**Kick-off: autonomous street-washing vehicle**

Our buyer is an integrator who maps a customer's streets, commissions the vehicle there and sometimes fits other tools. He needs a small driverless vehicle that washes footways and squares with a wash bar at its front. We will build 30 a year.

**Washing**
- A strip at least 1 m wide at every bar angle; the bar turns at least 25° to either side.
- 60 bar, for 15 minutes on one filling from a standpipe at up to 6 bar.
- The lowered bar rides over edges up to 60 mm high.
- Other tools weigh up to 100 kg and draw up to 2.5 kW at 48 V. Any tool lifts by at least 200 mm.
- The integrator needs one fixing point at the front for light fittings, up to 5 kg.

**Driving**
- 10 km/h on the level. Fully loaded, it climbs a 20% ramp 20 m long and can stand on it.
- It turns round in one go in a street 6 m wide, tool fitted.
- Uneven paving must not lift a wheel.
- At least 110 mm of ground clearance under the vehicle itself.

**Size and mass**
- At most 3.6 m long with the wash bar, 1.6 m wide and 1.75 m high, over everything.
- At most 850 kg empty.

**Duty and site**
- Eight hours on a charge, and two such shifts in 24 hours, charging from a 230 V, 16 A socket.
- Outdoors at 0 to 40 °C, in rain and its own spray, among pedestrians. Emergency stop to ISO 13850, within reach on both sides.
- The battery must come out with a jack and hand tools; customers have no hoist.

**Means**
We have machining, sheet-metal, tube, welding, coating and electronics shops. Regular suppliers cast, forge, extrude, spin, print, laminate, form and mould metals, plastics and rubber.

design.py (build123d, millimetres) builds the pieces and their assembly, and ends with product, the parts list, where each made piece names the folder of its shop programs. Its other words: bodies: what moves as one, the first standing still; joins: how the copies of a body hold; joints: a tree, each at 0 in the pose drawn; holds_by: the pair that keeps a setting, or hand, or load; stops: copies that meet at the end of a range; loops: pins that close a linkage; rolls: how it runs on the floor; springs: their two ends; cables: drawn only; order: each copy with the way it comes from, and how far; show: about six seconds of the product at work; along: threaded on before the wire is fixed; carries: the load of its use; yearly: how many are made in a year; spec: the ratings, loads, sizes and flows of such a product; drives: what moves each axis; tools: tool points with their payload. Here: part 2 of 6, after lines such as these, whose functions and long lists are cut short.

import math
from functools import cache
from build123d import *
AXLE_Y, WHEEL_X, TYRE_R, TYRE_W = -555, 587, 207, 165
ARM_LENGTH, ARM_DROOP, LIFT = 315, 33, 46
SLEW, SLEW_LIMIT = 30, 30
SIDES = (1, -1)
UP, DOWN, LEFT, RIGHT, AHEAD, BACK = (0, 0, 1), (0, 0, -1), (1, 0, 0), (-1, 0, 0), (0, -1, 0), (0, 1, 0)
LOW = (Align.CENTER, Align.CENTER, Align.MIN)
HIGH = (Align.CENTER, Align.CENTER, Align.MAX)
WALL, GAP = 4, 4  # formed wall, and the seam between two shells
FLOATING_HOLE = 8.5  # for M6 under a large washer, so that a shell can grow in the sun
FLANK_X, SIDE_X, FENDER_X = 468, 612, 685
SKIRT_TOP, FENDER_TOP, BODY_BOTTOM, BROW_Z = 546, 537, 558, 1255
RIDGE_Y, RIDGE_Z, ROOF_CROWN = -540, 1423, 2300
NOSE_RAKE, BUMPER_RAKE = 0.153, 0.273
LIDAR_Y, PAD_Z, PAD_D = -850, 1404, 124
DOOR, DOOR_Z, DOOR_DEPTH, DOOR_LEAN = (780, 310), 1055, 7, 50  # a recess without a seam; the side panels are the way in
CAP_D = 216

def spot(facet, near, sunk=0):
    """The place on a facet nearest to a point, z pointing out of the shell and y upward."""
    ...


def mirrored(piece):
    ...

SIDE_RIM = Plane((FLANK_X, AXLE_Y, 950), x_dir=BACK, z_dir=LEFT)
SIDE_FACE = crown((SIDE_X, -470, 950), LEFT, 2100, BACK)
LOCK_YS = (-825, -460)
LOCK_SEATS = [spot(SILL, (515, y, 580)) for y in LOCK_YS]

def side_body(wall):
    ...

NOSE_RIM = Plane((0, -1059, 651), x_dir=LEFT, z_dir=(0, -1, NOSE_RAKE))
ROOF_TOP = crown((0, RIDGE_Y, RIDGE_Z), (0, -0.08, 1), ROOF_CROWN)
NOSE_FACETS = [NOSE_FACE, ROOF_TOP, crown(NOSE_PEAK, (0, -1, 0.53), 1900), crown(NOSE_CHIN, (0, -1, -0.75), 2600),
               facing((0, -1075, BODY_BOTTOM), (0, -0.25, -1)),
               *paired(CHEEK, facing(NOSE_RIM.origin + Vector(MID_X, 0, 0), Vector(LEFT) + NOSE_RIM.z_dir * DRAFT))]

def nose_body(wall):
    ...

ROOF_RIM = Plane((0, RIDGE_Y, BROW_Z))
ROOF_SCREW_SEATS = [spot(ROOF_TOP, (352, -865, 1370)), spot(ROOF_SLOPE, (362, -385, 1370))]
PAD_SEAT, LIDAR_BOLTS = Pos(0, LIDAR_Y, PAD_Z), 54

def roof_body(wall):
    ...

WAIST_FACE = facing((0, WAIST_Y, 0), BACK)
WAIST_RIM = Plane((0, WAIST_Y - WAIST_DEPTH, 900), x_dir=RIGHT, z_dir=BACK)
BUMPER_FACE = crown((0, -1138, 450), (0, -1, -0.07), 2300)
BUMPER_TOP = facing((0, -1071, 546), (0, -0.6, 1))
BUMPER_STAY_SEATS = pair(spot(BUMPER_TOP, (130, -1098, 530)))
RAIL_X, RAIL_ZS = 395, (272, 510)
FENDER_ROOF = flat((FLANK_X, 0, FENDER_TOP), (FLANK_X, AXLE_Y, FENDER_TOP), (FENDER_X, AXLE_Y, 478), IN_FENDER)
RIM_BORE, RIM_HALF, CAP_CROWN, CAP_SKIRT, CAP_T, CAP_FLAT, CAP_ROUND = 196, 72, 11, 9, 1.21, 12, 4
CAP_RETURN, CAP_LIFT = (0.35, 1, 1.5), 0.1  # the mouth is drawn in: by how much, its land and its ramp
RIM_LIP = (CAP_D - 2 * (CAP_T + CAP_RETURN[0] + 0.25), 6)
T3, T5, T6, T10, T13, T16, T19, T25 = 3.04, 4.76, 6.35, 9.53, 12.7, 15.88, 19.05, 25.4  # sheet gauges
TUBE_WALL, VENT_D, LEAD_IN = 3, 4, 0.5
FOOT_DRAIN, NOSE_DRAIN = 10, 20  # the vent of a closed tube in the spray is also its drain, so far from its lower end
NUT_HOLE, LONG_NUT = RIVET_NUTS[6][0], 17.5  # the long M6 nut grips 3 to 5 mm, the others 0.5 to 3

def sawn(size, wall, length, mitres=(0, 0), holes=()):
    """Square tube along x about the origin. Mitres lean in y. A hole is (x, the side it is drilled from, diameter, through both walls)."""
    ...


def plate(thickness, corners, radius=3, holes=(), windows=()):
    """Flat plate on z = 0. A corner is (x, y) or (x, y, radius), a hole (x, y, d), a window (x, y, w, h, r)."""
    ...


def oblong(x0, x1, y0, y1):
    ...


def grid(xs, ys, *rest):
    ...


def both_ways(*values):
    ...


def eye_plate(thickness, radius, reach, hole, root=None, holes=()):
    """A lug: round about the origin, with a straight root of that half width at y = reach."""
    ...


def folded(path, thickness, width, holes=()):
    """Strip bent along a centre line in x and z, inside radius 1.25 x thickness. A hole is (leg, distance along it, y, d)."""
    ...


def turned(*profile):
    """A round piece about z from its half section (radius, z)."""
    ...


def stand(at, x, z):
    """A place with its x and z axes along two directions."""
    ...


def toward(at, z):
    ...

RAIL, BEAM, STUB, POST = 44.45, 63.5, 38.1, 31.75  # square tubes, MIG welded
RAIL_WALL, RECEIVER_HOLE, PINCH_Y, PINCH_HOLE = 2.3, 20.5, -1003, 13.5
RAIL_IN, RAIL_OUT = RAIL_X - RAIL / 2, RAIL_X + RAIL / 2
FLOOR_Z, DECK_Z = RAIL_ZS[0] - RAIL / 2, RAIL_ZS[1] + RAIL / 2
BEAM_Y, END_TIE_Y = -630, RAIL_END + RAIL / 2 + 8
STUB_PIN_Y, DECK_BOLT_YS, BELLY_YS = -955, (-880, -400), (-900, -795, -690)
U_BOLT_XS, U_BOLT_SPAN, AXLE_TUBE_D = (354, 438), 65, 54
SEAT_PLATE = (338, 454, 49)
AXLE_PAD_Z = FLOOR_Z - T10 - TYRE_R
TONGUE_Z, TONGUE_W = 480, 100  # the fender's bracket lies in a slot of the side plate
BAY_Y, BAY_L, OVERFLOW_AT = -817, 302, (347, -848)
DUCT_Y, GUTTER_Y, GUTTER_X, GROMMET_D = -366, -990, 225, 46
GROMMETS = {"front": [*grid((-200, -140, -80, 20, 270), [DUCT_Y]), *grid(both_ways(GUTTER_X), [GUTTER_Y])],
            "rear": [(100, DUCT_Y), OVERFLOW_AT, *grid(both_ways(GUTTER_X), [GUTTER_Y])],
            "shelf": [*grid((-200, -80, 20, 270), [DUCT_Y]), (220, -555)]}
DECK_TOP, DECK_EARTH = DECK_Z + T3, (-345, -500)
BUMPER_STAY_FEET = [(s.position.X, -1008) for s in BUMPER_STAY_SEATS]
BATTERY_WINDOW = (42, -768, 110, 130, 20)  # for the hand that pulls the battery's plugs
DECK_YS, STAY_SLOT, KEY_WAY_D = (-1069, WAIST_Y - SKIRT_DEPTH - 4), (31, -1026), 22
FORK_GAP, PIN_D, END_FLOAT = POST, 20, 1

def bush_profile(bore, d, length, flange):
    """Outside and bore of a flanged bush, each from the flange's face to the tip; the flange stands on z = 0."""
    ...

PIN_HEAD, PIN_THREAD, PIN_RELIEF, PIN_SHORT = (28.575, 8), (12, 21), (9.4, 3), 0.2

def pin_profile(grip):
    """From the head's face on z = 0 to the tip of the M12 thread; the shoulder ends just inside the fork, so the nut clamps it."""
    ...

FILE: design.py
def pin(grip):
    profile = pin_profile(grip)
    with BuildPart() as part:
        with BuildSketch():
            RegularPolygon(PIN_HEAD[0] / 2, 6, major_radius=False)
        extrude(amount=PIN_HEAD[1])
        add(turned((0, 0), *profile, (0, profile[-1][1])))
        with Locations((0, 0, PIN_SHORT - grip)):
            Cylinder(PIN_THREAD[0] / 2, PIN_RELIEF[1], align=HIGH, mode=Mode.SUBTRACT)
            Cylinder(PIN_RELIEF[0] / 2, PIN_RELIEF[1], align=HIGH)
    return part.part


FORK_GRIP = FORK_GAP + 2 * T6


def make_pivot_pin():
    return pin(FORK_GRIP)


HITCH_GRIP, HITCH_NUT = T3 + RAIL, (31.75, 19)


def make_hitch_pin():
    return pin(HITCH_GRIP)


def make_hitch_nut():
    with BuildPart() as nut:
        Cylinder(HITCH_NUT[0] / 2, HITCH_NUT[1], align=LOW)
        Hole(PIN_THREAD[0] / 2)
    return nut.part


PIN_BOSS_L, DRILL_POINT = 22, RECEIVER_HOLE / 2 / math.tan(math.radians(59))


def make_pin_boss():
    with BuildPart() as boss:
        Cylinder(HITCH_NUT[0] / 2, PIN_BOSS_L, align=LOW)
        Hole(PIN_THREAD[0] / 2)
        Cone(RECEIVER_HOLE / 2, 0, DRILL_POINT, align=LOW, mode=Mode.SUBTRACT)
    return boss.part


# ================================================================ upper frames and panel brackets
CAGE_YS = (-940, -320)
CAGE_MID, CAGE_IN = sum(CAGE_YS) / 2, RAIL_X - POST / 2
BASE_Z, SHELF_TIE_Z, TOP_Z = DECK_TOP + POST / 2, 885, 1190
BASE_TOP, SHELF_Z, CAGE_TOP = BASE_Z + POST / 2, SHELF_TIE_Z + POST / 2, TOP_Z + POST / 2
CAGE_RAIL_L = CAGE_YS[1] - CAGE_YS[0] + POST
NODE_Y, NODE_SCREW_YS = -570, (-620, -520)
FOOT, GLUE_LINE = 13, 0.15


class Bracket:
    """An angle whose foot lies level at a height and whose pad lies inside a shell, at a seat. The foot's hole is its origin."""

    def __init__(self, seat, level, hole, pad, width, thickness=T5, sunk=WALL + GLUE_LINE):
        plane = Plane(seat)
        n, self.width, self.thickness = plane.z_dir, width, thickness
        out = Vector(n.X, n.Y, 0).normalized()
        middle = plane.origin - n * (sunk + thickness / 2)
        rise = middle.Z - level - thickness / 2
        lean = -rise * n.Z / n.dot(out)
        axis = 0 if abs(out.X) > abs(out.Y) else 1  # the hole lies on the frame tube that the bracket points away from
        run = (tuple(middle)[axis] - hole) / tuple(out)[axis]
        self.to_seat = math.hypot(lean, rise)
        over = 1 + pad / self.to_seat
        self.path = [(-FOOT, thickness / 2), (run - lean, thickness / 2), (run - lean + lean * over, thickness / 2 + rise * over)]
        self.middle, self.out, self.run, self.level = middle, out, run, level

    def place(self):
        return stand(Vector(self.middle.X, self.middle.Y, self.level) - self.out * self.run, self.out, UP)

    def part(self, ys=(0,), nut=False, hole=6.6):
        return folded(self.path, self.thickness, self.width, [*((0, FOOT, y, hole) for y in ys), *([(1, self.to_seat, 0, NUT_HOLE)] if nut else [])])


def twins(*places):
    """Places on the left and their like on the right, for pieces that are symmetric about their own x-z plane."""
    flip = lambda v: Vector(-v.X, v.Y, v.Z)
    return [*places, *(stand(flip(Plane(p).origin), flip(Plane(p).x_dir), flip(Plane(p).z_dir)) for p in places)]


# A side panel hangs on the heads of two cap screws. With its two sill screws out it swings out by SIDE_SWING degrees and lifts off, the roof staying on.
SIDE_BRACKETS = {name: Bracket(spot(SIDE_FACE, (600, y, 1160)), CAGE_TOP, RAIL_X, 45, 40) for name, y in (("Side bracket", -450), ("Short side bracket", -715))}
PEG_HOLE, SIDE_SWING = 10.6, 2
LOCK_BRACKET = Bracket(LOCK_SEATS[0], BASE_TOP, RAIL_X, 15, 30, sunk=WALL)
LOCK_BRACKETS = [Pos(0, y - LOCK_YS[0]) * LOCK_BRACKET.place() for y in LOCK_YS]
BROW_BRACKET = Bracket(spot(NOSE_FACETS[2], (150, -1135, 1165)), CAGE_TOP, CAGE_YS[0], 30, 40)
CHIN_BRACKET = Bracket(spot(NOSE_FACETS[3], (335, -1103, 594)), BASE_TOP, CAGE_YS[0], 16, 40)
DOOR_BRACKET = Bracket(spot(WAIST_FACE, (150, 0, 1165), DOOR_DEPTH), CAGE_TOP, CAGE_YS[1], 30, 40)
WAIST_BRACKET = Bracket(spot(WAIST_FACE, (150, 0, 605)), BASE_TOP, CAGE_YS[1], 30, 40)
BUMPER_BRACKET = Bracket(spot(BUMPER_FACE, (342, -1105, 338)), RAIL_ZS[0] + RAIL / 2, END_TIE_Y, 24, 60, T6, WALL + 0.22)
BUMPER_BRACKET_YS = (-18, 18)
BUMPER_BRACKET_SCREWS = [p * Pos(0, y) for p in twins(BUMPER_BRACKET.place()) for y in BUMPER_BRACKET_YS]
KEY_WAYS = [(p.position.X, p.position.Y) for p in BUMPER_BRACKET_SCREWS]


def make_side_bracket():
    return SIDE_BRACKETS["Side bracket"].part(hole=PEG_HOLE)


def make_short_side_bracket():
    return SIDE_BRACKETS["Short side bracket"].part(hole=PEG_HOLE)


def make_lock_bracket():
    return LOCK_BRACKET.part(nut=True)


def make_brow_bracket():
    return BROW_BRACKET.part(hole=FLOATING_HOLE)


def make_chin_bracket():
    return CHIN_BRACKET.part(hole=FLOATING_HOLE)


def make_door_bracket():
    return DOOR_BRACKET.part()


def make_waist_bracket():
    return WAIST_BRACKET.part()


def make_bumper_bracket():
    return BUMPER_BRACKET.part(BUMPER_BRACKET_YS, hole=FLOATING_HOLE)


# Two screwed stays lead a push on the bumper's nose into the deck, so that the glued brackets are not peeled.
BUMPER_STAY_SCREW = (BUMPER_STAY_SEATS[0] * Pos(0, 0, -WALL - 0.05 - T5 / 2)).position
BUMPER_STAY_SLOPE = math.acos(BUMPER_TOP[0].z_dir.Z)
BUMPER_STAY_TAB = (DECK_TOP + T5 / 2 - BUMPER_STAY_SCREW.Z) / math.sin(BUMPER_STAY_SLOPE)
BUMPER_STAY = [(-FOOT, T5 / 2), *((BUMPER_STAY_FEET[0][1] - BUMPER_STAY_SCREW.Y + (run - BUMPER_STAY_TAB) * math.cos(BUMPER_STAY_SLOPE), T5 / 2 - run * math.sin(BUMPER_STAY_SLOPE))
                                  for run in (0, BUMPER_STAY_TAB + FOOT))]


def make_bumper_stay():
    return folded(BUMPER_STAY, T5, 30, [(0, FOOT, 0, 6.6), (1, BUMPER_STAY_TAB, 0, 6)])


FENDER_PAD = [spot(FENDER_ROOF, (x, AXLE_Y, 520), WALL + GLUE_LINE + T5 / 2).position for x in (485, 565)]
FENDER_BRACKET = [(RAIL_OUT - 14, TONGUE_Z + T5 / 2), (445, TONGUE_Z + T5 / 2), *((p.X, p.Z) for p in FENDER_PAD)]


def make_fender_bracket():
    return folded(FENDER_BRACKET, T5, TONGUE_W)


STAY_W, STAY_TAB, STAY_OVER = 28, 24, 14


def stay(seat, under):
    """Place and centre line of a Z-shaped stay from the top rail to a roof screw."""
    n = Plane(seat).z_dir
    out = Vector(n.X, n.Y, 0).normalized()
    middle = seat.position - n * (under + 0.05 + T5 / 2)
    run, high, slope = (RAIL_X - middle.X) / out.X, middle.Z - CAGE_TOP, n.dot(out) / n.Z
    path = [(-FOOT, T5 / 2), (run - STAY_TAB, T5 / 2), (run - STAY_TAB, high - slope * STAY_TAB), (run + STAY_OVER, high + slope * STAY_OVER)]
    return stand(Vector(middle.X, middle.Y, CAGE_TOP) + out * run, -out, UP), path, STAY_TAB * math.hypot(1, slope)


STAY_DEPTHS = (WALL + T5, WALL)  # the roof bow lies on the end stays
END_STAY, WAIST_STAY = map(stay, ROOF_SCREW_SEATS, STAY_DEPTHS)


def make_end_stay():
    return folded(END_STAY[1], T5, STAY_W, [(0, FOOT, 0, 6.6), (2, END_STAY[2], 0, NUT_HOLE)])


def make_waist_stay():
    return folded(WAIST_STAY[1], T5, STAY_W, [(0, FOOT, 0, 6.6), (2, WAIST_STAY[2], 0, NUT_HOLE)])


def make_base_rail():
    return sawn(POST, TUBE_WALL, CAGE_RAIL_L, holes=[*((y - CAGE_MID, side, d, False) for y in DECK_BOLT_YS for side, d in ((DOWN, 11), (UP, 18))),
                                                     *((y - CAGE_MID, UP, NUT_HOLE, False) for y in LOCK_YS)])


SIDE_PEGS = [bracket.place() for bracket in SIDE_BRACKETS.values()]
TOP_RAIL_YS = [*(p.position.Y for p in (*SIDE_PEGS, END_STAY[0], WAIST_STAY[0])), *NODE_SCREW_YS]


def make_top_rail():
    return sawn(POST, TUBE_WALL, CAGE_RAIL_L, holes=[(y - CAGE_MID, UP, NUT_HOLE, False) for y in TOP_RAIL_YS])


def make_cage_post():
    return sawn(POST, TUBE_WALL, TOP_Z - BASE_Z - POST, holes=[(0, UP, VENT_D, False)])


def cage_tie(x):
    return sawn(POST, TUBE_WALL, 2 * CAGE_IN, holes=[(v, UP, NUT_HOLE, False) for v in (x, -x)])


def make_brow_tie():
    return cage_tie(BROW_BRACKET.place().position.X)


def make_chin_tie():
    return cage_tie(CHIN_BRACKET.place().position.X)


def make_cage_tie():
    return cage_tie(WAIST_BRACKET.place().position.X)


def make_shelf():
    x = WAIST_BRACKET.place().position.X
    return plate(T3, oblong(-330, 330, CAGE_YS[0] - 14, CAGE_YS[1] + 14), 10,
                 [*grid((x, -x), CAGE_YS, 6.6), *((*g, GROMMET_D) for g in GROMMETS["shelf"]), *unit_holes(SHELF_UNITS), *((COMPUTER_AT[0] + u, COMPUTER_AT[1] + v, 6.6) for u, v in unit_bolts("Computer")),
                  *((BOARD_AT[0] + u, BOARD_AT[1] + v, 4.2) for u, v in BOARD_HOLES), *((BOARD_AT[0] + u, BOARD_AT[1] + v, NUT_HOLE) for u, v in COVER_SCREWS)])


NODE_HALF, NODE_FLANGE = 72, 24
# The three leads of each side panel hang in loops long enough to stand the panel on the floor, and unplug under the ends of the shelf.
COUPLER_X, COUPLER_YS, LOOP_Z = 436, {"stop": NODE_Y - 36, "flasher": NODE_Y, "lidar": NODE_Y + 36}, 800
NODE_SHELF = [(-NODE_HALF, NODE_FLANGE), (-NODE_HALF, T3 / 2), (NODE_HALF, T3 / 2), (NODE_HALF, NODE_FLANGE)]


def make_node_shelf():
    """A channel from rail to rail."""
    holes = [*grid(both_ways(RAIL_X), NODE_SCREW_YS, 6.6), *unit_holes(NODE_UNITS), *grid(both_ways(COUPLER_X), COUPLER_YS.values(), 12.5)]
    return folded(NODE_SHELF, T3, 2 * (COUPLER_X + 16), [(1, NODE_HALF + y - NODE_Y, -x, d) for x, y, d in holes])


PEDESTAL, PEDESTAL_ROUND, CAMERA_Z, CAMERA_PITCH = (69.85, 65), 6, 32, 34


def make_lidar_pedestal():
    side, height = PEDESTAL
    with BuildPart() as block:
        with BuildSketch():
            RectangleRounded(side, side, PEDESTAL_ROUND)
            Circle(12, mode=Mode.SUBTRACT)
            with GridLocations(LIDAR_BOLTS, LIDAR_BOLTS, 2, 2):
                Circle(3.3, mode=Mode.SUBTRACT)
        extrude(amount=height)
        with Locations(Plane((0, -side / 2, CAMERA_Z), x_dir=LEFT, z_dir=AHEAD)):
            Hole(7, side / 2)
            with GridLocations(CAMERA_PITCH, 0, 2, 1):
                Hole(3.3)
    return block.part


# The lidar stands on a saddle and a bow that lead its load to the end stays, not on the roof's skin.
BOW_W, BOW_TAB, BOW_HOLE, SADDLE_HALF, SADDLE_W = 120, 21, 36, 44, 76
BOW_PLANE = ROOF_TOP[0].shift_origin(ROOF_TOP[0].from_local_coords((0, ROOF_TOP[0].to_local_coords(Vector(0, LIDAR_Y, PAD_Z - 35)).Y, 0)))
BOW_SCREW = BOW_PLANE.to_local_coords((ROOF_SCREW_SEATS[0] * Pos(0, 0, -WALL - 0.05 - T5 / 2)).position)
BOW_SLOPE = math.atan2(BOW_SCREW.X, ROOF_CROWN + BOW_SCREW.Z)
BOW_END = [(BOW_SCREW.X + s * BOW_TAB * math.cos(BOW_SLOPE), BOW_SCREW.Z - s * BOW_TAB * math.sin(BOW_SLOPE)) for s in SIDES]
BOW = [*((-x, z) for x, z in BOW_END), *reversed(BOW_END)]
PAD_BOLTS = grid(both_ways(LIDAR_BOLTS / 2), both_ways(LIDAR_BOLTS / 2))


def make_roof_bow():
    middle = BOW_END[1][0]
    return folded(BOW, T5, BOW_W, [(0, BOW_TAB, BOW_SCREW.Y, 6.6), (2, BOW_TAB, BOW_SCREW.Y, 6.6), (1, middle, 0, BOW_HOLE), *((1, middle + x, y, 16) for x, y in PAD_BOLTS)])


BOW_RIB, BOW_RIB_Y = (620, 26), 50


def make_bow_rib():
    """Two of them stand on edge under the bow, and make it fifty times as stiff."""
    half, depth = BOW_RIB[0] / 2, BOW_RIB[1]
    return plate(T5, [(-half, 0, 0), (-half, -10), (100 - half, -depth), (half - 100, -depth), (half, -10), (half, 0, 0)])


def saddle_foot(y):
    """Where a leg of the saddle ends on the sloping bow, measured from the underside of the pad."""
    top = BOW_PLANE.offset(BOW_END[1][1] + T5 / 2)
    return y, top.origin.Z - (LIDAR_Y + y + T3 / 2 - top.origin.Y) * top.z_dir.Y / top.z_dir.Z - PAD_Z + WALL


SADDLE = [saddle_foot(-SADDLE_HALF), (-SADDLE_HALF, -T3 / 2), (SADDLE_HALF, -T3 / 2), saddle_foot(SADDLE_HALF)]


def make_backing_plate():
    return folded(SADDLE, T3, SADDLE_W, [(1, SADDLE_HALF, 0, BOW_HOLE), *((1, SADDLE_HALF + x, y, 6.6) for x, y in PAD_BOLTS)])


# ================================================================ water tank and vehicle board
TANK, TANK_Y, TANK_WALL, TANK_ROUND = (670, 520, 620), -660, 6, 50  # 196 litres; the float valve shuts at 185
GROOVE_DEPTH, GROOVE_W, GROOVE_SLOPE = 7, 42, 16
STRAP_YS, STRAP_T, STRAP_W = (TANK_Y - 105, TANK_Y + 105), 1.9, 38
TANK_OUTLET = (150, 185)
TANK_PORTS = [stand((*TANK_OUTLET, 0), LEFT, DOWN), stand((-230, TANK[1] / 2, 530), RIGHT, BACK), toward((0, 188, TANK[2]), UP),
              *(toward((x, OVERFLOW_AT[1] - TANK_Y, TANK[2]), UP) for x in both_ways(OVERFLOW_AT[0] - 160))]  # outlet, filler, level, overflow, breather
HATCH_SEAT, HATCH_D, HATCH_H = toward((-TANK[0] / 2, 0, TANK[2] / 2), RIGHT), 125, 32  # hand hole behind the side panel, for the cap of a 125 drain pipe
TANK_PORT_D, FLUTE, FLUTE_XS = 36, (70, 9), (-130, 0, 130)


def tank_body(wall, neck=HATCH_H):
    width, length, height = TANK
    shift = wall * math.tan(math.atan2(GROOVE_DEPTH, GROOVE_SLOPE) / 2)
    rows = [(-length / 2 + wall, 0)]
    for y in STRAP_YS:
        near, far = GROOVE_W / 2 + shift, GROOVE_W / 2 + GROOVE_SLOPE + shift
        rows += [(y - TANK_Y - far, 0), (y - TANK_Y - near, GROOVE_DEPTH), (y - TANK_Y + near, GROOVE_DEPTH), (y - TANK_Y + far, 0)]
    with BuildPart() as body:
        for y, sunk in [*rows, (length / 2 - wall, 0)]:
            with BuildSketch(Plane((0, y, height / 2), x_dir=LEFT, z_dir=AHEAD)):
                RectangleRounded(width - 2 * (wall + sunk), height - 2 * (wall + sunk), TANK_ROUND - wall - sunk)
        loft(ruled=True)
        ends = body.edges().group_by(Axis.Y)
        fillet(ends[0] + ends[-1], TANK_ROUND - 10 - wall)
        with BuildSketch(Plane.XY.offset(-10)):  # flutes that stiffen the ends
            for turn in (0, 180):
                with Locations(Rot(0, 0, turn)), Locations(*[(x, length / 2 + FLUTE[0] - FLUTE[1]) for x in FLUTE_XS]):
                    Circle(FLUTE[0] + wall)
        extrude(amount=height + 20, mode=Mode.SUBTRACT)
        with BuildSketch(HATCH_SEAT * Pos(0, 0, -20)):
            Circle(HATCH_D / 2 - wall)
        extrude(amount=20 + neck)
        root = HATCH_SEAT.position + Vector(wall, 0, 0)
        fillet(body.edges().filter_by(GeomType.CIRCLE).filter_by(lambda edge: (edge.arc_center - root).length < 0.1), 3 + wall)
    return body.part


def make_tank():
    with BuildPart() as tank:
        add(tank_body(0))
        add(tank_body(TANK_WALL), mode=Mode.SUBTRACT)
        with Locations(*TANK_PORTS):
            Cylinder(TANK_PORT_D / 2, 4 * TANK_WALL, mode=Mode.SUBTRACT)
    return tank.part


STRAP_X, STRAP_Z = TANK[0] / 2 - GROOVE_DEPTH + 0.5 + STRAP_T / 2, TANK[2] - GROOVE_DEPTH + STRAP_T / 2
STRAP_CORNER, STRAP_END = 24, 25
STRAP_HALF = [(STRAP_X - STRAP_CORNER, STRAP_Z), (STRAP_X, STRAP_Z - STRAP_CORNER), (STRAP_X, STRAP_END)]
STRAP = [*((-x, z) for x, z in reversed(STRAP_HALF)), *STRAP_HALF]
STRAP_STUD_X, STRAP_STUD_L, STRAP_STUD_LAP = STRAP_X + STRAP_T / 2 + 5, 130, 50  # the nuts under the bearers take up the tank's scatter


def make_tank_strap():
    return folded(STRAP, STRAP_T, STRAP_W)


CHOCK, CHOCK_W, CHOCK_HOLE, CHOCK_GAP = [(-38, T5 / 2), (-T5 / 2, T5 / 2), (-T5 / 2, 62)], 110, -24, 3
CHOCKS = [*(stand((s * (TANK[0] / 2 + CHOCK_GAP), TANK_Y, DECK_TOP), (-s, 0, 0), UP) for s in SIDES),
          stand((0, TANK_Y + TANK[1] / 2 + CHOCK_GAP, DECK_TOP), AHEAD, UP)]  # the chin tie stops the fourth side
CHOCK_YS = both_ways(38)
CHOCK_BOLTS = [p * Pos(CHOCK_HOLE, y, T5) for p in CHOCKS for y in CHOCK_YS]


def make_tank_chock():
    return folded(CHOCK, T5, CHOCK_W, [(0, CHOCK_HOLE - CHOCK[0][0], y, 9) for y in CHOCK_YS])


BOARD, BOARD_T, BOARD_AT, STANDOFF = (140, 90), 1.6, (160, -460), 10
BOARD_HOLES = grid(both_ways(BOARD[0] / 2 - 5), both_ways(BOARD[1] / 2 - 5))
BOARD_PLUGS = {"safety": (-50, 36), "key": (-25, 36), "distribution": (0, 36), "angle": (25, 36), "computer": (-45, -36), "tool": (-15, -36), "supply": (40, -36)}
# The hood is screwed down hard on the shelf, which squeezes its gasket by a fifth; each header has its lead to a sealed socket in the roof.
COVER_ROOM, COVER_H, COVER_FLANGE, BOARD_SOCKET_H = (BOARD[0] + 10, BOARD[1] + 10), 54, (202, 126, 8), 16
GASKET_T, GASKET_W, GASKET_SEAT = 3, 8, 2.4
COVER_SCREWS = grid(both_ways(92), both_ways(45))


def make_vehicle_board():
    return plate(BOARD_T, oblong(-BOARD[0] / 2, BOARD[0] / 2, -BOARD[1] / 2, BOARD[1] / 2), 0, [(*h, 3.2) for h in BOARD_HOLES])


def make_board_cover():
    (w, d), (length, width, t), seat = COVER_ROOM, COVER_FLANGE, GASKET_W + 1
    with BuildPart() as hood:
        add(plate(t, oblong(-length / 2, length / 2, -width / 2, width / 2), 8, [(*s, 6.6) for s in COVER_SCREWS]))
        with BuildSketch():
            RectangleRounded(w + 2 * WALL, d + 2 * WALL, 4 + WALL)
        extrude(amount=COVER_H)
        fillet(hood.edges().group_by(Axis.Z)[-1], 3)
        with BuildSketch():
            RectangleRounded(w, d, 4)
        extrude(amount=COVER_H - WALL, mode=Mode.SUBTRACT)
        with BuildSketch():
            RectangleRounded(w + 2 * seat, d + 2 * seat, 4 + seat)
        extrude(amount=GASKET_SEAT, mode=Mode.SUBTRACT)
        with Locations(*[(x, y, COVER_H) for x, y in BOARD_PLUGS.values()]):
            Hole(6.25, WALL)
    return hood.part


def make_board_gasket():
    w, d = COVER_ROOM
    return plate(GASKET_T, oblong(-w / 2 - GASKET_W, w / 2 + GASKET_W, -d / 2 - GASKET_W, d / 2 + GASKET_W), 4 + GASKET_W, windows=[(0, 0, w, d, 4)])


# ================================================================ hitch and wash bar
HITCH_Y, STUB_END_Y, ROOT_X, ROOT_Y = -1187, -925, 165, -1232  # the stubs are pinned inside the frame rails
HITCH_FRONT, HITCH_BACK = HITCH_Y - STUB / 2, HITCH_Y + STUB / 2
MAST_FOOT_X, MAST_TOP_X, MAST_TOP_Z, MAST_EYE = 221, 163, 693, (-1253, 820)
MAST_BASE, MAST_UNDER, MAST_OVER = RAIL_ZS[1] + STUB / 2, MAST_TOP_Z - POST / 2, MAST_TOP_Z + POST / 2
MAST_LEAN = math.degrees(math.atan2(MAST_FOOT_X - MAST_TOP_X, MAST_TOP_Z - MAST_BASE))
MAST_BOLT_ZS, SPACER_L, SPACER_Y = (755, 815), 124, HITCH_Y + 2
OUTER_POST_X, STUD_RISE, SLEW_TIP_AT, SLEW_TIP_Z = -295, 24, (-95, -28), 205

SHEAR_D, SHEAR_NECK, SHEAR_HEAD, E_CLIP = 8, (3.8, 1.5), (12.7, 4), (6, 12, 0.7)  # the neck's diameter and width; the clip's groove, outside and thickness
ROD_BALL, BALL_FLOAT, FORK_R, FORK_ROOT = (13, 19), 0.4, 14, (-14, 13)  # the ball's spacers below and above; the tabs' root, from the middle of the post
TRIP_AT, TRIP_L, TRIP_THREAD = (5, -20), 30, (18, 1)
BEAM_PLATE, BEAM_LUG = (40, 98, 34), (20, 13, 20)  # on the upper beam: a step from x to x and how deep; a lug at x, its radius and height
MAST_PEG, MAST_PEG_HOLE = (15.875, 66), 17
MAST_BAR = (POST, POST)  # the strut twists the top of the mast, which is of solid bar
ARM_TUBE, ARM_WALL, BLOCK, BLOCK_NOSE = 22.225, 2.3, (50.8, 31.75), 16
PIVOT_BUSH_D, PIVOT_FLANGE, PIVOT_BUSH_L = 23, (30, 1.75), 13  # flanged bushes for 20 mm pins
ARM_BAR = (ARM_TUBE, BLOCK[1])  # the lower arm carries the tool and is of solid bar: 70 MPa at the peak of the lift
CARRIER_GAP = 63.5
ROOT_BLOCK_W, NOSE_BLOCK_W = (gap - 2 * PIVOT_FLANGE[1] - END_FLOAT for gap in (FORK_GAP, CARRIER_GAP))
BLOCK_TAIL, NOSE_X = BLOCK[0] - BLOCK_NOSE, 15.5
ARM_RUN = ARM_LENGTH - 2 * BLOCK_TAIL
ARM_SKEW = math.degrees(math.atan2(ROOT_X - NOSE_X, ARM_RUN))
LIFT_ALONG, LIFT_RISE = 160, 36
ARM_SPACING = RAIL_ZS[1] - RAIL_ZS[0]
SLEW_AHEAD, SHELF_ZS = 54, (30, 199)
CHEEK_EDGES = (-24, 20)
# The slew actuator stands on an arm of the carrier and rises with it, so lifting leaves the bar's angle alone
SLEW_BALL, SLEW_ARM_L = (-282, 243, 240), 301
SLEW_ARM_AT = Pos(SLEW_BALL) * Rot(ARM_DROOP, 0, 0) * Pos(0, 0, -STUD_RISE - T16)
SLEW_TONGUE, SLEW_OVER = 42, 1.5  # tongues of the head plates meet the carrier's cheeks SLEW_OVER degrees beyond the limit
SKID_X, SKID_W, SKID_RAMP = 96, 47, 16
SKID_NOSE, SKID_TOE, SKID_SOLE, SKID_HEEL, SKID_DECK = (-140, -24), (-110, 4), -62, 50, -22  # y and z from the slew axis, at the lower arm's nose
SKID_TAIL, SKID_SLOT, SKID_ROUND = 20, (-22, 19.5, -46), 6.5  # the slot's front end, width and floor
TOE_BOLT_Z, HEEL_BOLT = -8, (8, -34)
SKID_SLEEVE, SKID_FLANGE, SKID_HOLE = (10.5, 14), (20, 2), 14.5  # flanged steel sleeves take the bolts' preload off the plastic
TOE_T, SKID_CHEEK = SKID_TOE[0] - SKID_NOSE[0], (SKID_W - T19) / 2
HEAD_STUB, HEAD_SCREW_XS = (28.575, 70), (-146, 116)
SLEEVE_D, SLEEVE_L = 38.1, SHELF_ZS[1] - SHELF_ZS[0] - T10 - 2 * PIVOT_FLANGE[1] - END_FLOAT
HEAD_AHEAD, HEAD_POST_X, HEAD_ZS = 45, 146, (30, 205)
BAR_D, BAR_L, BAR_Z, PLUG_T = 31.75, 1176, 30, 6
CLAMP, CLAMP_X, CLAMP_PITCH = (30, 72, 21.5), 177, 52
CLAMP_BASE = HEAD_AHEAD + POST / 2 + T6
BAR_AHEAD = CLAMP_BASE + CLAMP[2] + 0.5
NOZZLES, NOZZLE_PITCH, INLET_X = 9, 140, -272
G14, G14_PITCH, BOSS_L, BOSS_BORE, BOSS_HOLE, BOSS_SUNK = 13.16, 1.337, 34, 6, 13.5, 3  # G1/4 pipe thread
NOZZLE_XS = [(k - (NOZZLES - 1) / 2) * NOZZLE_PITCH for k in range(NOZZLES)]


def make_hitch_beam():
    return sawn(STUB, TUBE_WALL, 2 * RAIL_X + STUB)


def make_hitch_stub():
    length = STUB_END_Y - HITCH_BACK
    return sawn(STUB, TUBE_WALL, length, holes=[(STUB_PIN_Y - STUB_END_Y + length / 2, BACK, RECEIVER_HOLE, True)])


def make_hitch_post():
    length = ARM_SPACING - STUB
    return sawn(POST, TUBE_WALL, length, holes=[(FOOT_DRAIN - length / 2, UP, VENT_D, False)])


def make_mast_leg():
    length = (MAST_UNDER - MAST_BASE) / math.cos(math.radians(MAST_LEAN))
    return sawn(POST, TUBE_WALL, length, (MAST_LEAN, MAST_LEAN), [(FOOT_DRAIN - length / 2, UP, VENT_D, False)])


def make_mast_top():
    length = 2 * MAST_TOP_X + POST / math.cos(math.radians(MAST_LEAN))
    with BuildPart() as top:
        add(arm_bar(length, (MAST_LEAN, -MAST_LEAN), MAST_BAR))
        with Locations(Plane.XZ):
            Cylinder(MAST_PEG_HOLE / 2, 2 * POST, mode=Mode.SUBTRACT)
    return top.part


def make_mast_peg():
    with BuildPart() as peg:
        Cylinder(MAST_PEG[0] / 2, MAST_PEG[1], align=HIGH)
    return peg.part


def make_mast_cheek():
    y, z = MAST_EYE
    back, front, face = HITCH_Y + 8, HITCH_Y - 28, HITCH_Y - POST / 2
    return plate(T6, [(back, MAST_OVER, 0), (back, z + 20), (y - 20, z + 20, 18), (y - 20, z - 20, 18), (front, z - 26, 15),
                      (front, MAST_UNDER + 4, 8), (face, MAST_UNDER + 4, 0), (face, MAST_OVER, 0)], 4,
                 [(y, z, PIN_D), *grid([SPACER_Y - 4], MAST_BOLT_ZS, 9)])


def make_mast_spacer():
    with BuildPart() as bar:
        Box(SPACER_L, POST, POST)
        with Locations(*[(z - MAST_EYE[1] - 18 + SPACER_L / 2, -4, 0) for z in MAST_BOLT_ZS]):
            Cylinder(4.5, 2 * POST, mode=Mode.SUBTRACT)
    return bar.part


def make_root_lug():
    return eye_plate(T6, 18, HITCH_FRONT - ROOT_Y, PIN_D)


def fork_tab(nose, holes=()):
    """The shear pin is its origin; its root lies on the inner side of the head post."""
    root, middle = POST / 2 - HEAD_POST_X - SLEW_TIP_AT[0], -HEAD_AHEAD - SLEW_TIP_AT[1]
    return plate(T6, [(root, middle + FORK_ROOT[0], 0), *nose, (FORK_R, FORK_R, 13), (-8, FORK_R, 10), (root, middle + FORK_ROOT[1], 0)], holes=[(0, 0, SHEAR_D), *holes])


def make_fork_tab():
    return fork_tab([(FORK_R, -FORK_R, 12)])


def make_switch_tab():
    x, y = TRIP_AT
    return fork_tab([(x + 20, y - 17, 14)], [(x, y, TRIP_THREAD[0])])


SHEAR_GRIP = sum(ROD_BALL) + BALL_FLOAT + 2 * T6
SHEAR_NECK_ZS, CLIP_Z, SHEAR_L = (-T6 - BALL_FLOAT / 2, T6 - SHEAR_GRIP), -SHEAR_GRIP - 0.3, round(SHEAR_GRIP + 4)
SHEAR_PIN = [(SHEAR_D / 2 - 0.8, -SHEAR_L), (SHEAR_D / 2 - 0.025, 0.8 - SHEAR_L), (SHEAR_D / 2 - 0.025, 0), (SHEAR_HEAD[0] / 2, 0)]
SHEAR_GROOVES = [(CLIP_Z - 0.4, E_CLIP[0], 0.8), *((z, *SHEAR_NECK) for z in SHEAR_NECK_ZS[::-1])]  # middle, diameter, width


def make_shear_pin():
    with BuildPart() as part:
        add(turned((0, -SHEAR_L), *SHEAR_PIN, (SHEAR_HEAD[0] / 2, SHEAR_HEAD[1]), (0, SHEAR_HEAD[1])))
        for z, d, width in SHEAR_GROOVES:
            with Locations((0, 0, z)):
                Cylinder(SHEAR_D, width, mode=Mode.SUBTRACT)
                Cylinder(d / 2, width)
    return part.part


def make_beam_plate():
    x0, x1, depth = BEAM_PLATE
    return plate(T13, [(x0, 0, 0), (x0, -depth), (x1, -depth), (x1, 0, 0)], 4)


def make_beam_lug():
    _, radius, height = BEAM_LUG
    return eye_plate(T13, radius, -height, 10)


def eye_block(width):
    """Bar end with a bush seat along z; its tail points to +x."""
    with BuildPart() as block:
        with Locations((BLOCK[0] / 2 - BLOCK_NOSE, 0, 0)):
            Box(*BLOCK, width)
        Hole(PIVOT_BUSH_D / 2)
    return block.part


def make_root_block():
    return eye_block(ROOT_BLOCK_W)


def make_nose_block():
    return eye_block(NOSE_BLOCK_W)


def make_arm_tube():
    length = math.hypot(ARM_RUN, ROOT_X - NOSE_X)
    return sawn(ARM_TUBE, ARM_WALL, length, (ARM_SKEW, ARM_SKEW), [(NOSE_DRAIN - length / 2, DOWN, VENT_D, True)])


def arm_bar(length, mitres, section=ARM_BAR):
    """Solid bar on edge, along x about the origin. Mitres lean in y."""
    with BuildPart() as bar:
        Box(length + 2 * section[0], *section)
        for way, mitre in zip((-1, 1), mitres):
            split(bisect_by=Plane((way * length / 2, 0, 0), z_dir=(way, -way * math.tan(math.radians(mitre)), 0)), keep=Keep.BOTTOM)
    return bar.part


def make_arm_bar():
    return arm_bar(math.hypot(ARM_RUN, ROOT_X - NOSE_X), (ARM_SKEW, ARM_SKEW))


def make_arm_tie():
    skew = math.radians(ARM_SKEW)
    half = ROOT_X - (LIFT_ALONG - BLOCK_TAIL) * math.tan(skew) - ARM_BAR[0] / 2 / math.cos(skew)
    return arm_bar(2 * half, (-ARM_SKEW, ARM_SKEW))


def make_lift_lug():
    return eye_plate(T6, 18, LIFT_RISE - ARM_BAR[1] / 2, PIN_D, 11)


PIVOT_BUSH = bush_profile(PIN_D + 0.2, PIVOT_BUSH_D + 0.1, PIVOT_BUSH_L, PIVOT_FLANGE)  # pressing closes the bore by 0.1


def make_pivot_bush():
    return turned(*PIVOT_BUSH[0], *reversed(PIVOT_BUSH[1]))


def make_carrier_cheek():
    seat = SLEW_ARM_AT * Pos(0, -SLEW_ARM_L, T16 / 2)
    with BuildPart() as cheek:
        add(plate(T6, oblong(*CHEEK_EDGES, -20, ARM_SPACING + 20), 16, grid([0], (0, ARM_SPACING), PIN_D)))
        with Locations(Pos(seat.position.Y, seat.position.Z) * Rot(0, 0, ARM_DROOP)):  # notch for the slew arm
            Box(60, T16 + 0.4, T6, align=(Align.MIN, Align.CENTER, Align.MIN), mode=Mode.SUBTRACT)
    return cheek.part


def make_slew_arm():
    """The hole for the actuator's ball is its origin; its root lies in the notches of both cheeks."""
    middle, root, over = -SLEW_BALL[0], -SLEW_ARM_L, CARRIER_GAP / 2 + T6 + 8
    return plate(T16, [(middle + over, root, 3), (middle + over, root + 30, 8), (middle - over, root + 62, 40), (4, 28, 16), (-28, 4, 16), (middle - over - 14, root, 30)], holes=[(0, 0, 11)])


def make_carrier_shelf():
    half = CARRIER_GAP / 2
    return plate(T10, [(half, 4, 0), (-half, 4, 0), (-half, -28), (-24, -SLEW_AHEAD - 24, 22), (24, -SLEW_AHEAD - 24, 22), (half, -28)], 10, [(0, -SLEW_AHEAD, PIN_D)])


HEAD_GRIP, SLEW_GRIP = CARRIER_GAP + 2 * T6, SHELF_ZS[1] + T10 - SHELF_ZS[0]


def make_carrier_pin():
    return pin(HEAD_GRIP)


def make_slew_pin():
    return pin(SLEW_GRIP)


def make_slew_sleeve():
    r = PIVOT_BUSH_D / 2
    return turned((r, 0), (SLEEVE_D / 2, 0), (SLEEVE_D / 2, SLEEVE_L), (r, SLEEVE_L))


def make_head_plate():
    tip = CARRIER_GAP / 2 - SLEW_TONGUE * math.sin(math.radians(SLEW_LIMIT + SLEW_OVER))
    with BuildPart() as lug:
        add(eye_plate(T6, 27, -HEAD_AHEAD - 9, SLEEVE_D + 0.4, 48))
        with BuildSketch():
            SlotCenterPoint((0, SLEW_TONGUE / 2), (0, SLEW_TONGUE), 2 * tip)
            Circle(SLEEVE_D / 2 + 0.2, mode=Mode.SUBTRACT)
        extrude(amount=T6)
    return lug.part


def make_head_stub():
    d, length = HEAD_STUB
    with BuildPart() as stub:
        Cylinder(d / 2, length, align=HIGH)
        Cylinder(5, 28, align=HIGH, mode=Mode.SUBTRACT)
    return stub.part


def make_skid():
    """Drawn in y and z, as it lies on its side. The toe bears on the front of its leg, and the slot holds it in line."""
    (nose, lip), (toe, top), (start, width, floor) = SKID_NOSE, SKID_TOE, SKID_SLOT
    sole, tail = nose + (lip - SKID_SOLE) / math.tan(math.radians(SKID_RAMP)), SKID_HEEL + SKID_TAIL
    with BuildPart() as shoe:
        add(plate(SKID_W, [(nose, lip, 3), (sole, SKID_SOLE, 100), (SKID_HEEL, SKID_SOLE, 20), (tail, SKID_SOLE + SKID_TAIL, 3), (HEEL_BOLT[0] + 14, SKID_DECK, 20),
                           (toe, SKID_DECK, SKID_ROUND), (toe, top, 2), (nose, top, 2)], 5, [(*HEEL_BOLT, SKID_HOLE)]))
        with BuildSketch(Plane((start + width / 2, floor, SKID_W / 2), x_dir=LEFT, z_dir=BACK)):
            SlotCenterPoint((50, 0), (0, 0), width)
        extrude(amount=SKID_DECK - floor, mode=Mode.SUBTRACT)
        with Locations(Plane((nose, TOE_BOLT_Z, SKID_W / 2), z_dir=LEFT)):
            Cylinder(SKID_HOLE / 2, TOE_T + 1, align=LOW, mode=Mode.SUBTRACT)
    return shoe.part


def make_skid_leg():
    """It straddles the head tie, so that a knock on the skid goes into both its side walls."""
    (toe, top), (start, width, floor) = SKID_TOE, SKID_SLOT
    front, back, under, keel = -HEAD_AHEAD - POST / 2 - 0.2, -HEAD_AHEAD + POST / 2 + 0.2, HEAD_ZS[0] - POST / 2, start + width / 2
    with BuildPart() as leg:
        add(plate(T19, [(toe, SKID_DECK, SKID_ROUND + 0.5), (keel, SKID_DECK, 1), (keel, floor), (SKID_HEEL - 10, floor), (SKID_HEEL - 10, SKID_DECK - 8), (0, SKID_DECK + 8, 20),
                        (back + 10, HEAD_ZS[0] + 8), (back, HEAD_ZS[0] + 8, 1), (back, under, 1), (front, under, 1), (front, HEAD_ZS[0], 1), (front - 9, HEAD_ZS[0]),
                        (front - 9, top + 4, 5), (toe, top)], holes=[(*HEEL_BOLT, 10.5)]))
        with Locations(Plane((toe, TOE_BOLT_Z, T19 / 2), z_dir=LEFT)):
            Cylinder(5, 28, align=LOW, mode=Mode.SUBTRACT)
    return leg.part


def make_head_top():
    return sawn(POST, TUBE_WALL, 2 * HEAD_POST_X + POST, holes=[(x, UP, NUT_HOLE, False) for x in HEAD_SCREW_XS])


def make_head_post():
    return sawn(POST, TUBE_WALL, HEAD_ZS[1] - HEAD_ZS[0] + 16)


def make_head_tie():
    return sawn(POST, TUBE_WALL, 2 * HEAD_POST_X - POST, holes=[(0, DOWN, VENT_D, False)])


def make_clamp_tab():
    return plate(T6, oblong(HEAD_POST_X - CLAMP_X - 10, CLAMP[0] / 2, -CLAMP[1] / 2, CLAMP[1] / 2), 3, grid([0], both_ways(CLAMP_PITCH / 2), 6))


def make_bar_clamp():
    """Half of a split clamp; two of them leave 1 mm open on the bar."""
    with BuildPart() as half:
        Box(*CLAMP, align=LOW)
        with Locations((0, 0, CLAMP[2] + 0.5)):
            Cylinder(BAR_D / 2, CLAMP[0], rotation=(0, 90, 0), mode=Mode.SUBTRACT)
        with GridLocations(0, CLAMP_PITCH, 1, 2):
            Hole(3.3)
    return half.part


def make_spray_tube():
    with BuildPart() as tube:
        with BuildSketch(Plane.YZ):
            Circle(BAR_D / 2)
            Circle(BAR_D / 2 - TUBE_WALL, mode=Mode.SUBTRACT)
        extrude(amount=BAR_L / 2, both=True)
        with Locations(*[toward((x, 0, 0), DOWN) for x in NOZZLE_XS], toward((INLET_X, 0, 0), UP)):
            Cylinder(BOSS_HOLE / 2, BAR_D, align=LOW, mode=Mode.SUBTRACT)
    return tube.part


BAR_PLUG = [(BAR_D / 2 - 1, PLUG_T), (BAR_D / 2, PLUG_T - 1), (BAR_D / 2, 0), (BAR_D / 2 - TUBE_WALL - 0.15, 0), (BAR_D / 2 - TUBE_WALL - 0.15, -5.5), (BAR_D / 2 - TUBE_WALL - 0.65, -6)]


def make_bar_plug():
    return turned((0, PLUG_T), *BAR_PLUG, (0, BAR_PLUG[-1][1]))


BOSS_THREAD, BOSS_NECK = 9, (10.5, 4)
BOSS = [(G14 / 2, 0), (G14 / 2, BOSS_L - 1), (G14 / 2 - 1, BOSS_L)]


def make_nozzle_boss():
    neck = BOSS_L - BOSS_THREAD
    return turned((BOSS_BORE / 2, 0), BOSS[0], (G14 / 2, neck - BOSS_NECK[1]), (BOSS_NECK[0] / 2, neck - BOSS_NECK[1]), (BOSS_NECK[0] / 2, neck), (G14 / 2, neck), *BOSS[1:], (BOSS_BORE / 2, BOSS_L))


# ================================================================ bought units
# ---------------------------------------------------------------- boxed electrics
# size, and the sockets on top (x, y, diameter)
UNITS = {
    "Inverter": ((170, 140, 55), [(-50, 45, 24), (0, 45, 24), (35, 45, 14), (62, 45, 14)]),
    "Distribution box": ((330, 200, 110), [(-130, 60, 36), *grid((-75, -28, 8, 110), [60], 24), *grid((42, 68, 145), [60], 14), (-110, -60, 28), (0, -60, 20), (110, -60, 28)]),
    "Charger": ((280, 170, 85), [(-100, 50, 20), (100, 50, 28), (0, 50, 10), *grid((-50, 40), [50], 14)]),
    "Converter": ((190, 120, 55), [(-65, 35, 20), (-65, -35, 16), *grid((-25, 0, 25), [-35], 16), *grid([65], (35, -35), 14)]),
    "Tool driver": ((150, 100, 45), [(-45, 25, 16), (0, 25, 14), (45, -25, 18), (45, 25, 14)]),
    "Computer": ((260, 200, 85), grid((-70, -25, 20, 65), [75], 16)),
    "Safety controller": ((170, 110, 50), [*grid(range(-66, 67, 22), [30], 14), *grid(range(66, -45, -22), [-10], 14)]),
    "Modem": ((130, 90, 35), [(-35, 20, 14), *grid((-40, -20), [-30], 10)]),
    "Sensor node": ((300, 110, 40), [*grid(both_ways(130), (-36, -12, 12, 36), 14), *grid(both_ways(90, 55, 20), [-36], 14), *grid((-70, -25, 25, 70), [36], 18), (0, 0, 14)]),
}
SOCKET_H, BOLT_INSET, BLIND = 16, 18, 14
UNIT_FLANGE = (20, 4)  # the units on the deck have the battery close under them, and are screwed down from above
DECK_UNITS = {"Distribution box": (-130, -560), "Charger": (-170, -815), "Converter": (220, -520), "Tool driver": (190, -800)}
SHELF_UNITS = {"Safety controller": (-170, -485)}
NODE_UNITS = {"Sensor node": (0, NODE_Y), "Modem": (-255, NODE_Y)}  # the modem is in the rear module only, under the aerial
COMPUTER_AT, MOUNT = (-130, -740), (30, 20)


def unit_bolts(name):
    w, d, _ = UNITS[name][0]
    return grid(both_ways(w / 2 - BOLT_INSET), both_ways((d + UNIT_FLANGE[0]) / 2 if name in DECK_UNITS else d / 2 - BOLT_INSET))


def unit_holes(layout, d=6.6):
    return [(x + u, y + v, d) for name, (x, y) in layout.items() for u, v in unit_bolts(name)]


def make_unit(name, fins=0, fan=0, whip=0):
    """A case on z = 0 with two flanges or four tapped holes beneath, keyed round sockets on top, and cooling grooves along y with a fan on them."""
    (w, d, h), sockets = UNITS[name]
    with BuildPart() as case:
        with BuildSketch():
            RectangleRounded(w, d, 8)
        extrude(amount=h)
        chamfer(case.edges().group_by(Axis.Z)[-1], 3)
        if fins:
            with Locations((0, -d / 2, h)), GridLocations((w - 30) / fins, 0, fins, 1):
                Box(6, d * 1.1, 24, mode=Mode.SUBTRACT)
        if fan:
            with BuildSketch(Plane((0, (fan - d) / 2 + 6, h))):
                RectangleRounded(fan, fan, 5)
                Circle(fan / 2 - 2, mode=Mode.SUBTRACT)
                Circle(fan / 5)
            extrude(amount=25)
        if whip:
            with Locations((BOLT_INSET - w / 2, BOLT_INSET - d / 2, h)):
                Cylinder(5, whip, align=LOW)
        for x, y, size in sockets:
            with Locations((x, y, h)):
                Cylinder(size / 2, SOCKET_H, align=LOW)
                with Locations((0, size / 2, 0)):
                    Box(3, 3, SOCKET_H, align=LOW)
        if name in DECK_UNITS:
            reach, t = UNIT_FLANGE
            add(plate(t, oblong(8 - w / 2, w / 2 - 8, -d / 2 - reach, d / 2 + reach), 6, [(*s, 6.6) for s in unit_bolts(name)]))
        else:
            with Locations(*unit_bolts(name)):
                Cylinder(3, BLIND, align=LOW, mode=Mode.SUBTRACT)
    return case.part


BATTERY, BATTERY_BOLTS, BATTERY_SOCKETS = (680, 300, 255), grid(both_ways(305), both_ways(115)), [(BATTERY_WINDOW[0], BATTERY_WINDOW[1] - BAY_Y + y, d) for y, d in ((26, 36), (-30, 16))]


def make_battery():
    w, d, h = BATTERY
    with BuildPart() as pack:
        with BuildSketch():
            RectangleRounded(w, d, 12)
        extrude(amount=h)
        with Locations((0, 0, h - 20)):  # seam of the lid
            Box(w, d, 3, mode=Mode.SUBTRACT)
            Box(w - 8, d - 8, 3)
        with Locations(*[(x, 0, h) for x in both_ways(w / 2 - 50)]):  # lifting pockets
            Box(36, 130, 30, mode=Mode.SUBTRACT)
        for x, y, size in BATTERY_SOCKETS:
            with Locations((x, y, h)):
                Cylinder(size / 2, SOCKET_H, align=LOW)
        with Locations(*BATTERY_BOLTS):
            Cylinder(5, 20, align=LOW, mode=Mode.SUBTRACT)
    return pack.part


def make_rubber_mount():
    d, h = MOUNT
    return turned((3, 0), (d / 2, 0), (d / 2, 2), (d / 2 - 2, h / 2), (d / 2, h - 2), (d / 2, h), (3, h), (3, h + 10), (0, h + 10), (0, 12), (3, 12))


def make_grommet(hole=GROMMET_D, sheet=T3):
    r = hole / 2
    return turned((r - 3, -2), (r + 2, -2), (r + 2, 0), (r, 0), (r, sheet), (r + 3, sheet), (r + 3, sheet + 2), (r - 3, sheet + 2))


def make_bow_grommet():
    return make_grommet(BOW_HOLE, T5)


def make_blanking_plug():
    r = KEY_WAY_D / 2
    return turned((0, -2), (r + 2, -2), (r + 2, 0), (r, 0), (r, T3), (r + 3, T3), (r + 3, T3 + 2), (0, T3 + 2))


# ---------------------------------------------------------------- seals of the bodies
# Self-adhesive foam strip, cut and mitred on the spot. Each is drawn at its free thickness, into what it presses on.
DECK_SEAL, DECK_SEAL_BITE, CORNER_PAD = (20, 31), 5.5, (362, 456, 3.5)  # the pads run from x to x, set back by so much
SIDE_SEAL, BROW_SEAL, EAVE_SEAL = (40, 11.5, 8.5), (20, 6.8, 7), (16, 9.5, 4.5)  # width, proud of the rim, inside it
BATTERY_SEAL = (16, 38)


def make_deck_seal():
    """The lower rims of all four shells press into its sides; a second layer follows the end panel's rim up at the corners."""
    (w, h), (x0, x1, back) = DECK_SEAL, CORNER_PAD
    nose = NOSE_RIM.origin.Y - NOSE_RAKE * (NOSE_RIM.origin.Z - BODY_BOTTOM) - DECK_SEAL_BITE
    half, tail = FLANK_X + DECK_SEAL_BITE, WAIST_RIM.origin.Y + DECK_SEAL_BITE
    with BuildPart() as seal:
        add(plate(h, oblong(-half, half, nose, tail), 12, windows=[(0, (nose + tail) / 2, 2 * (half - w), tail - nose - 2 * w, 1)]))
        with Locations(*[(s * (x0 + x1) / 2, nose + (back + w) / 2, h) for s in SIDES]):
            Box(x1 - x0, w - back, h, align=LOW)
    return seal.part


def rim_seal(body, rim, size, corners):
    """A strip inside a shell, along the stretch of its rim that lies between the corners."""
    (width, proud, deep), hollow = size, rim.to_local_coords(body(WALL))
    with BuildPart() as seal:
        mouth = section(hollow, Plane.XY, mode=Mode.PRIVATE)
        with BuildSketch() as band:
            add(mouth)
            offset(amount=-width, kind=Kind.INTERSECTION, mode=Mode.SUBTRACT)
            Polygon(*[tuple(rim.to_local_coords(Vector(c)))[:2] for c in corners], align=None, mode=Mode.INTERSECT)
        extrude(amount=deep, dir=UP)
        add(hollow, mode=Mode.INTERSECT)
        extrude(band.sketch, amount=proud, dir=DOWN)
    return seal.part


@cache
def make_left_side_seal():
    """It presses on the sides of end panel, roof and waist panel, and ends on the deck's seal."""
    foot, (nose, tail) = DECK_TOP + DECK_SEAL[1], (LOCK_YS[0] - 215, WAIST_RIM.origin.Y - 4)
    return rim_seal(side_body, SIDE_RIM, SIDE_SEAL, [(FLANK_X, y, z) for y, z in ((-1200, foot), (nose, foot), (nose, 700), (tail, 700), (tail, foot), (0, foot), (0, 1500), (-1200, 1500))])


def make_right_side_seal():
    return mirrored(make_left_side_seal())


def make_brow_seal():
    """It lies under the end panel's top edge, and presses on the roof."""
    return rim_seal(nose_body, NOSE_RIM, BROW_SEAL, [(x, -950, z) for x, z in oblong(-440, 440, BROW_Z, 1500)])


def make_eave_seal():
    """It hangs inside the roof's edge, and presses on the waist panel."""
    return rim_seal(roof_body, ROOF_RIM, EAVE_SEAL, [(x, y, BROW_Z) for x, y in oblong(-445, 445, -300, 0)])


def make_battery_seal():
    """A collar under the deck's window, which the battery is lifted against."""
    (_, _, w, d, r), (band, h) = BATTERY_WINDOW, BATTERY_SEAL
    return plate(h, oblong(-w / 2 - band, w / 2 + band, -d / 2 - band, d / 2 + band), r + band, windows=[(0, 0, w, d, r)])


CLIP_BORE, CLIP_T, CLIP_W, CLIP_REACH = 22, 2.4, 15, 22  # rubber-lined clip DIN 3016


def make_cable_clip():
    r = CLIP_BORE / 2 + CLIP_T
    with BuildPart() as clip:
        with BuildSketch(Plane.XZ):
            Polygon((-CLIP_W / 2, 0), (CLIP_REACH, 0), (CLIP_REACH, CLIP_T), (-CLIP_W / 2, CLIP_T), align=None)
            with Locations((CLIP_REACH, r)):
                Circle(r)
                Circle(CLIP_BORE / 2, mode=Mode.SUBTRACT)
        extrude(amount=CLIP_W / 2, both=True)
        Hole(3.2)
    return clip.part


# ---------------------------------------------------------------- axles and wheels
MOTOR_AT, MOTOR_R, GEAR_HALF, DIFF_R = (120, 110), 72, 50, 85
MOTOR_L, BRAKE_L = 205, 70
HUB_FACE, HUB_T, STUD_PCD, STUD_L, SHAFT_D = WHEEL_X - 4, 12, 100, 22, 30  # four M12 wheel studs on a 100 circle
AXLE_END, WHEEL_BEARING = 552, (62, 16)  # ball bearing 6206
STUDS = [p.position for p in PolarLocations(STUD_PCD / 2, 4, 45).local_locations]
# M12 x 1.5 wheel nuts with 60 degree cones go into sprung seats pressed out of the disc, at 100 N m
STUD_PITCH, WHEEL_NUT, NUT_CONE, NUT_SEAT = 1.5, (19, 15), (14, 19), (30, 2)  # across flats and height; the cone's ends; the seat across and high
NUT_CONE_H = (NUT_CONE[1] - NUT_CONE[0]) / 2 / math.tan(math.radians(30))
NUT_SEAT_Z = NUT_SEAT[1] - NUT_CONE_H


def make_axle_housing():
    x0, x1, half = SEAT_PLATE
    with BuildPart() as axle:
        with BuildSketch(Plane.YZ):  # gear case round the differential and the motor pinion
            Circle(DIFF_R)
            with Locations(Pos(MOTOR_AT[0] / 2, MOTOR_AT[1] / 2) * Rot(0, 0, math.degrees(math.atan2(MOTOR_AT[1], MOTOR_AT[0])))):
                SlotCenterToCenter(math.hypot(*MOTOR_AT), 2 * MOTOR_R + 12)
        extrude(amount=GEAR_HALF, both=True)
        chamfer(axle.edges().group_by(Axis.X)[-1], 5)
        with BuildSketch():
            Polygon((0, 0), (AXLE_END, 0), (AXLE_END, 40), (AXLE_END - 34, 40), (AXLE_END - 50, AXLE_TUBE_D / 2), (130, AXLE_TUBE_D / 2), (GEAR_HALF, 52), (0, 52), align=None)
            mirror(about=Plane.YZ)
        revolve(axis=Axis.X)
        with Locations(*[(s * (x0 + x1) / 2, 0, AXLE_PAD_Z) for s in SIDES]):  # spring seats
            Box(x1 - x0, AXLE_TUBE_D - 4, AXLE_PAD_Z, align=HIGH)
        with Locations((0, MOTOR_AT[0], MOTOR_AT[1] + MOTOR_R)):  # breather
            Cylinder(6, 18, align=LOW)
        for s in SIDES:
            with Locations(toward((s * AXLE_END, 0, 0), (s, 0, 0))):
                Cylinder(SHAFT_D / 2 + 2, AXLE_END - 20, align=HIGH, mode=Mode.SUBTRACT)
                Cylinder(WHEEL_BEARING[0] / 2, WHEEL_BEARING[1] + 8, align=HIGH, mode=Mode.SUBTRACT)
    return axle.part


def ring(bore, d, width):
    with BuildPart() as part:
        Cylinder(d / 2, width, align=LOW)
        Hole(bore / 2)
    return part.part


def make_wheel_bearing():
    return ring(SHAFT_D + 0.04, *WHEEL_BEARING)


def make_axle_seal():
    return ring(SHAFT_D + 0.04, WHEEL_BEARING[0], 7)


def make_half_shaft():
    """Origin on the face that the wheel bolts to, z outward."""
    inner, neck = 22 - HUB_FACE, AXLE_END + 0.3 - HUB_FACE
    with BuildPart() as shaft:
        add(turned((0, inner), (SHAFT_D / 2, inner), (SHAFT_D / 2, neck), (24, neck), (30, -HUB_T), (66, -HUB_T), (66, 0), (29.9, 0), (29.9, 8), (28.9, 9), (0, 9)))
        with Locations(*STUDS):
            Cylinder(6, STUD_L, align=LOW)
    return shaft.part


def finned_motor(radius, length):
    with BuildPart() as motor:
        with BuildSketch():
            Circle(radius - 8)
            with PolarLocations(radius - 6, 24):
                Rectangle(12, 4)
        extrude(amount=length)
        Cylinder(radius + 2, 14, align=LOW)
        with Locations((0, 0, length)):
            Cylinder(radius, 14, align=HIGH)
    return motor.part


def make_traction_motor():
    with BuildPart() as motor:
        add(finned_motor(MOTOR_R, MOTOR_L))
        with Locations((0, MOTOR_R, MOTOR_L - 60)):  # terminal box
            Box(60, 56, 60)
    return motor.part


def make_motor_brake():
    with BuildPart() as brake:
        add(turned((0, 0), (62, 0), (62, 42), (40, 46), (40, BRAKE_L - 4), (36, BRAKE_L), (0, BRAKE_L)))
        with Locations(toward((-55, 0, 22), RIGHT)):  # socket of brake and encoder
            Cylinder(7, 22, align=LOW)
        with Locations(toward((55, 0, 22), LEFT)):  # towing release
            Cylinder(4, 40, align=LOW)
    return brake.part


U_BOLT_TIP = FLOOR_Z - TYRE_R + 16


def make_u_bolt():
    half = U_BOLT_SPAN / 2
    with BuildPart() as bolt:
        with BuildLine(Plane.YZ):
            Line((half, U_BOLT_TIP), (half, 0.5))
            ThreePointArc((half, 0.5), (0, 0.5 - half), (-half, 0.5))
            Line((-half, 0.5), (-half, U_BOLT_TIP))
        with BuildSketch(Plane((0, half, U_BOLT_TIP))):
            Circle(5)
        sweep()
    return bolt.part


BEAD_R, FLANGE_R, TREAD_BLOCKS = 101.6, 111, 44  # 8 inch rim


def make_rim():
    r, h, lip, high = RIM_BORE / 2, RIM_HALF, RIM_LIP[0] / 2, RIM_HALF + RIM_LIP[1]
    with BuildPart() as rim:
        add(turned((30, -4), (r, -4), (r, -h), (FLANGE_R, -h), (FLANGE_R, 4 - h), (BEAD_R, 4 - h), (BEAD_R, h - 4), (FLANGE_R, h - 4), (FLANGE_R, h),
                   (lip, h), (lip, high - 1), (lip - 1, high), (lip - 4, high), (r, h - 2), (r, 0), (30, 0)))
        with Locations(*STUDS):
            across, rise = NUT_SEAT
            Cone(across / 2, across / 2 - rise, rise, align=LOW)
            with Locations((0, 0, -4)):
                Cone(across / 2 - rise, NUT_CONE[0] / 2, 4 + NUT_SEAT_Z, align=LOW, mode=Mode.SUBTRACT)
            with Locations((0, 0, NUT_SEAT_Z)):
                Cone(NUT_CONE[0] / 2, NUT_CONE[1] / 2, NUT_CONE_H, align=LOW, mode=Mode.SUBTRACT)
        with BuildSketch(Plane.XZ):  # three spring nibs catch behind the cap's mouth
            seat, mouth = CAP_D / 2 - CAP_T - 0.02, h + CAP_LIFT + CAP_RETURN[1]
            Polygon((lip - 1, mouth), (seat - CAP_RETURN[0], mouth), (seat, mouth + CAP_RETURN[2]), (lip - 1, high), align=None)
        nib = revolve(axis=Axis.Z, revolution_arc=12, mode=Mode.PRIVATE)
        with PolarLocations(0, 3):
            add(nib)
    return rim.part


def make_wheel_nut():
    flats, height = WHEEL_NUT
    with BuildPart() as nut:
        with BuildSketch(Plane.XY.offset(NUT_CONE_H + 1)):
            RegularPolygon(flats / 2, 6, major_radius=False)
        extrude(amount=height - NUT_CONE_H - 1)
        add(turned((0, 0), (NUT_CONE[0] / 2, 0), (NUT_CONE[1] / 2, NUT_CONE_H), (flats / 2 - 0.2, NUT_CONE_H + 1), (0, NUT_CONE_H + 1)))
        Hole(6)
    return nut.part
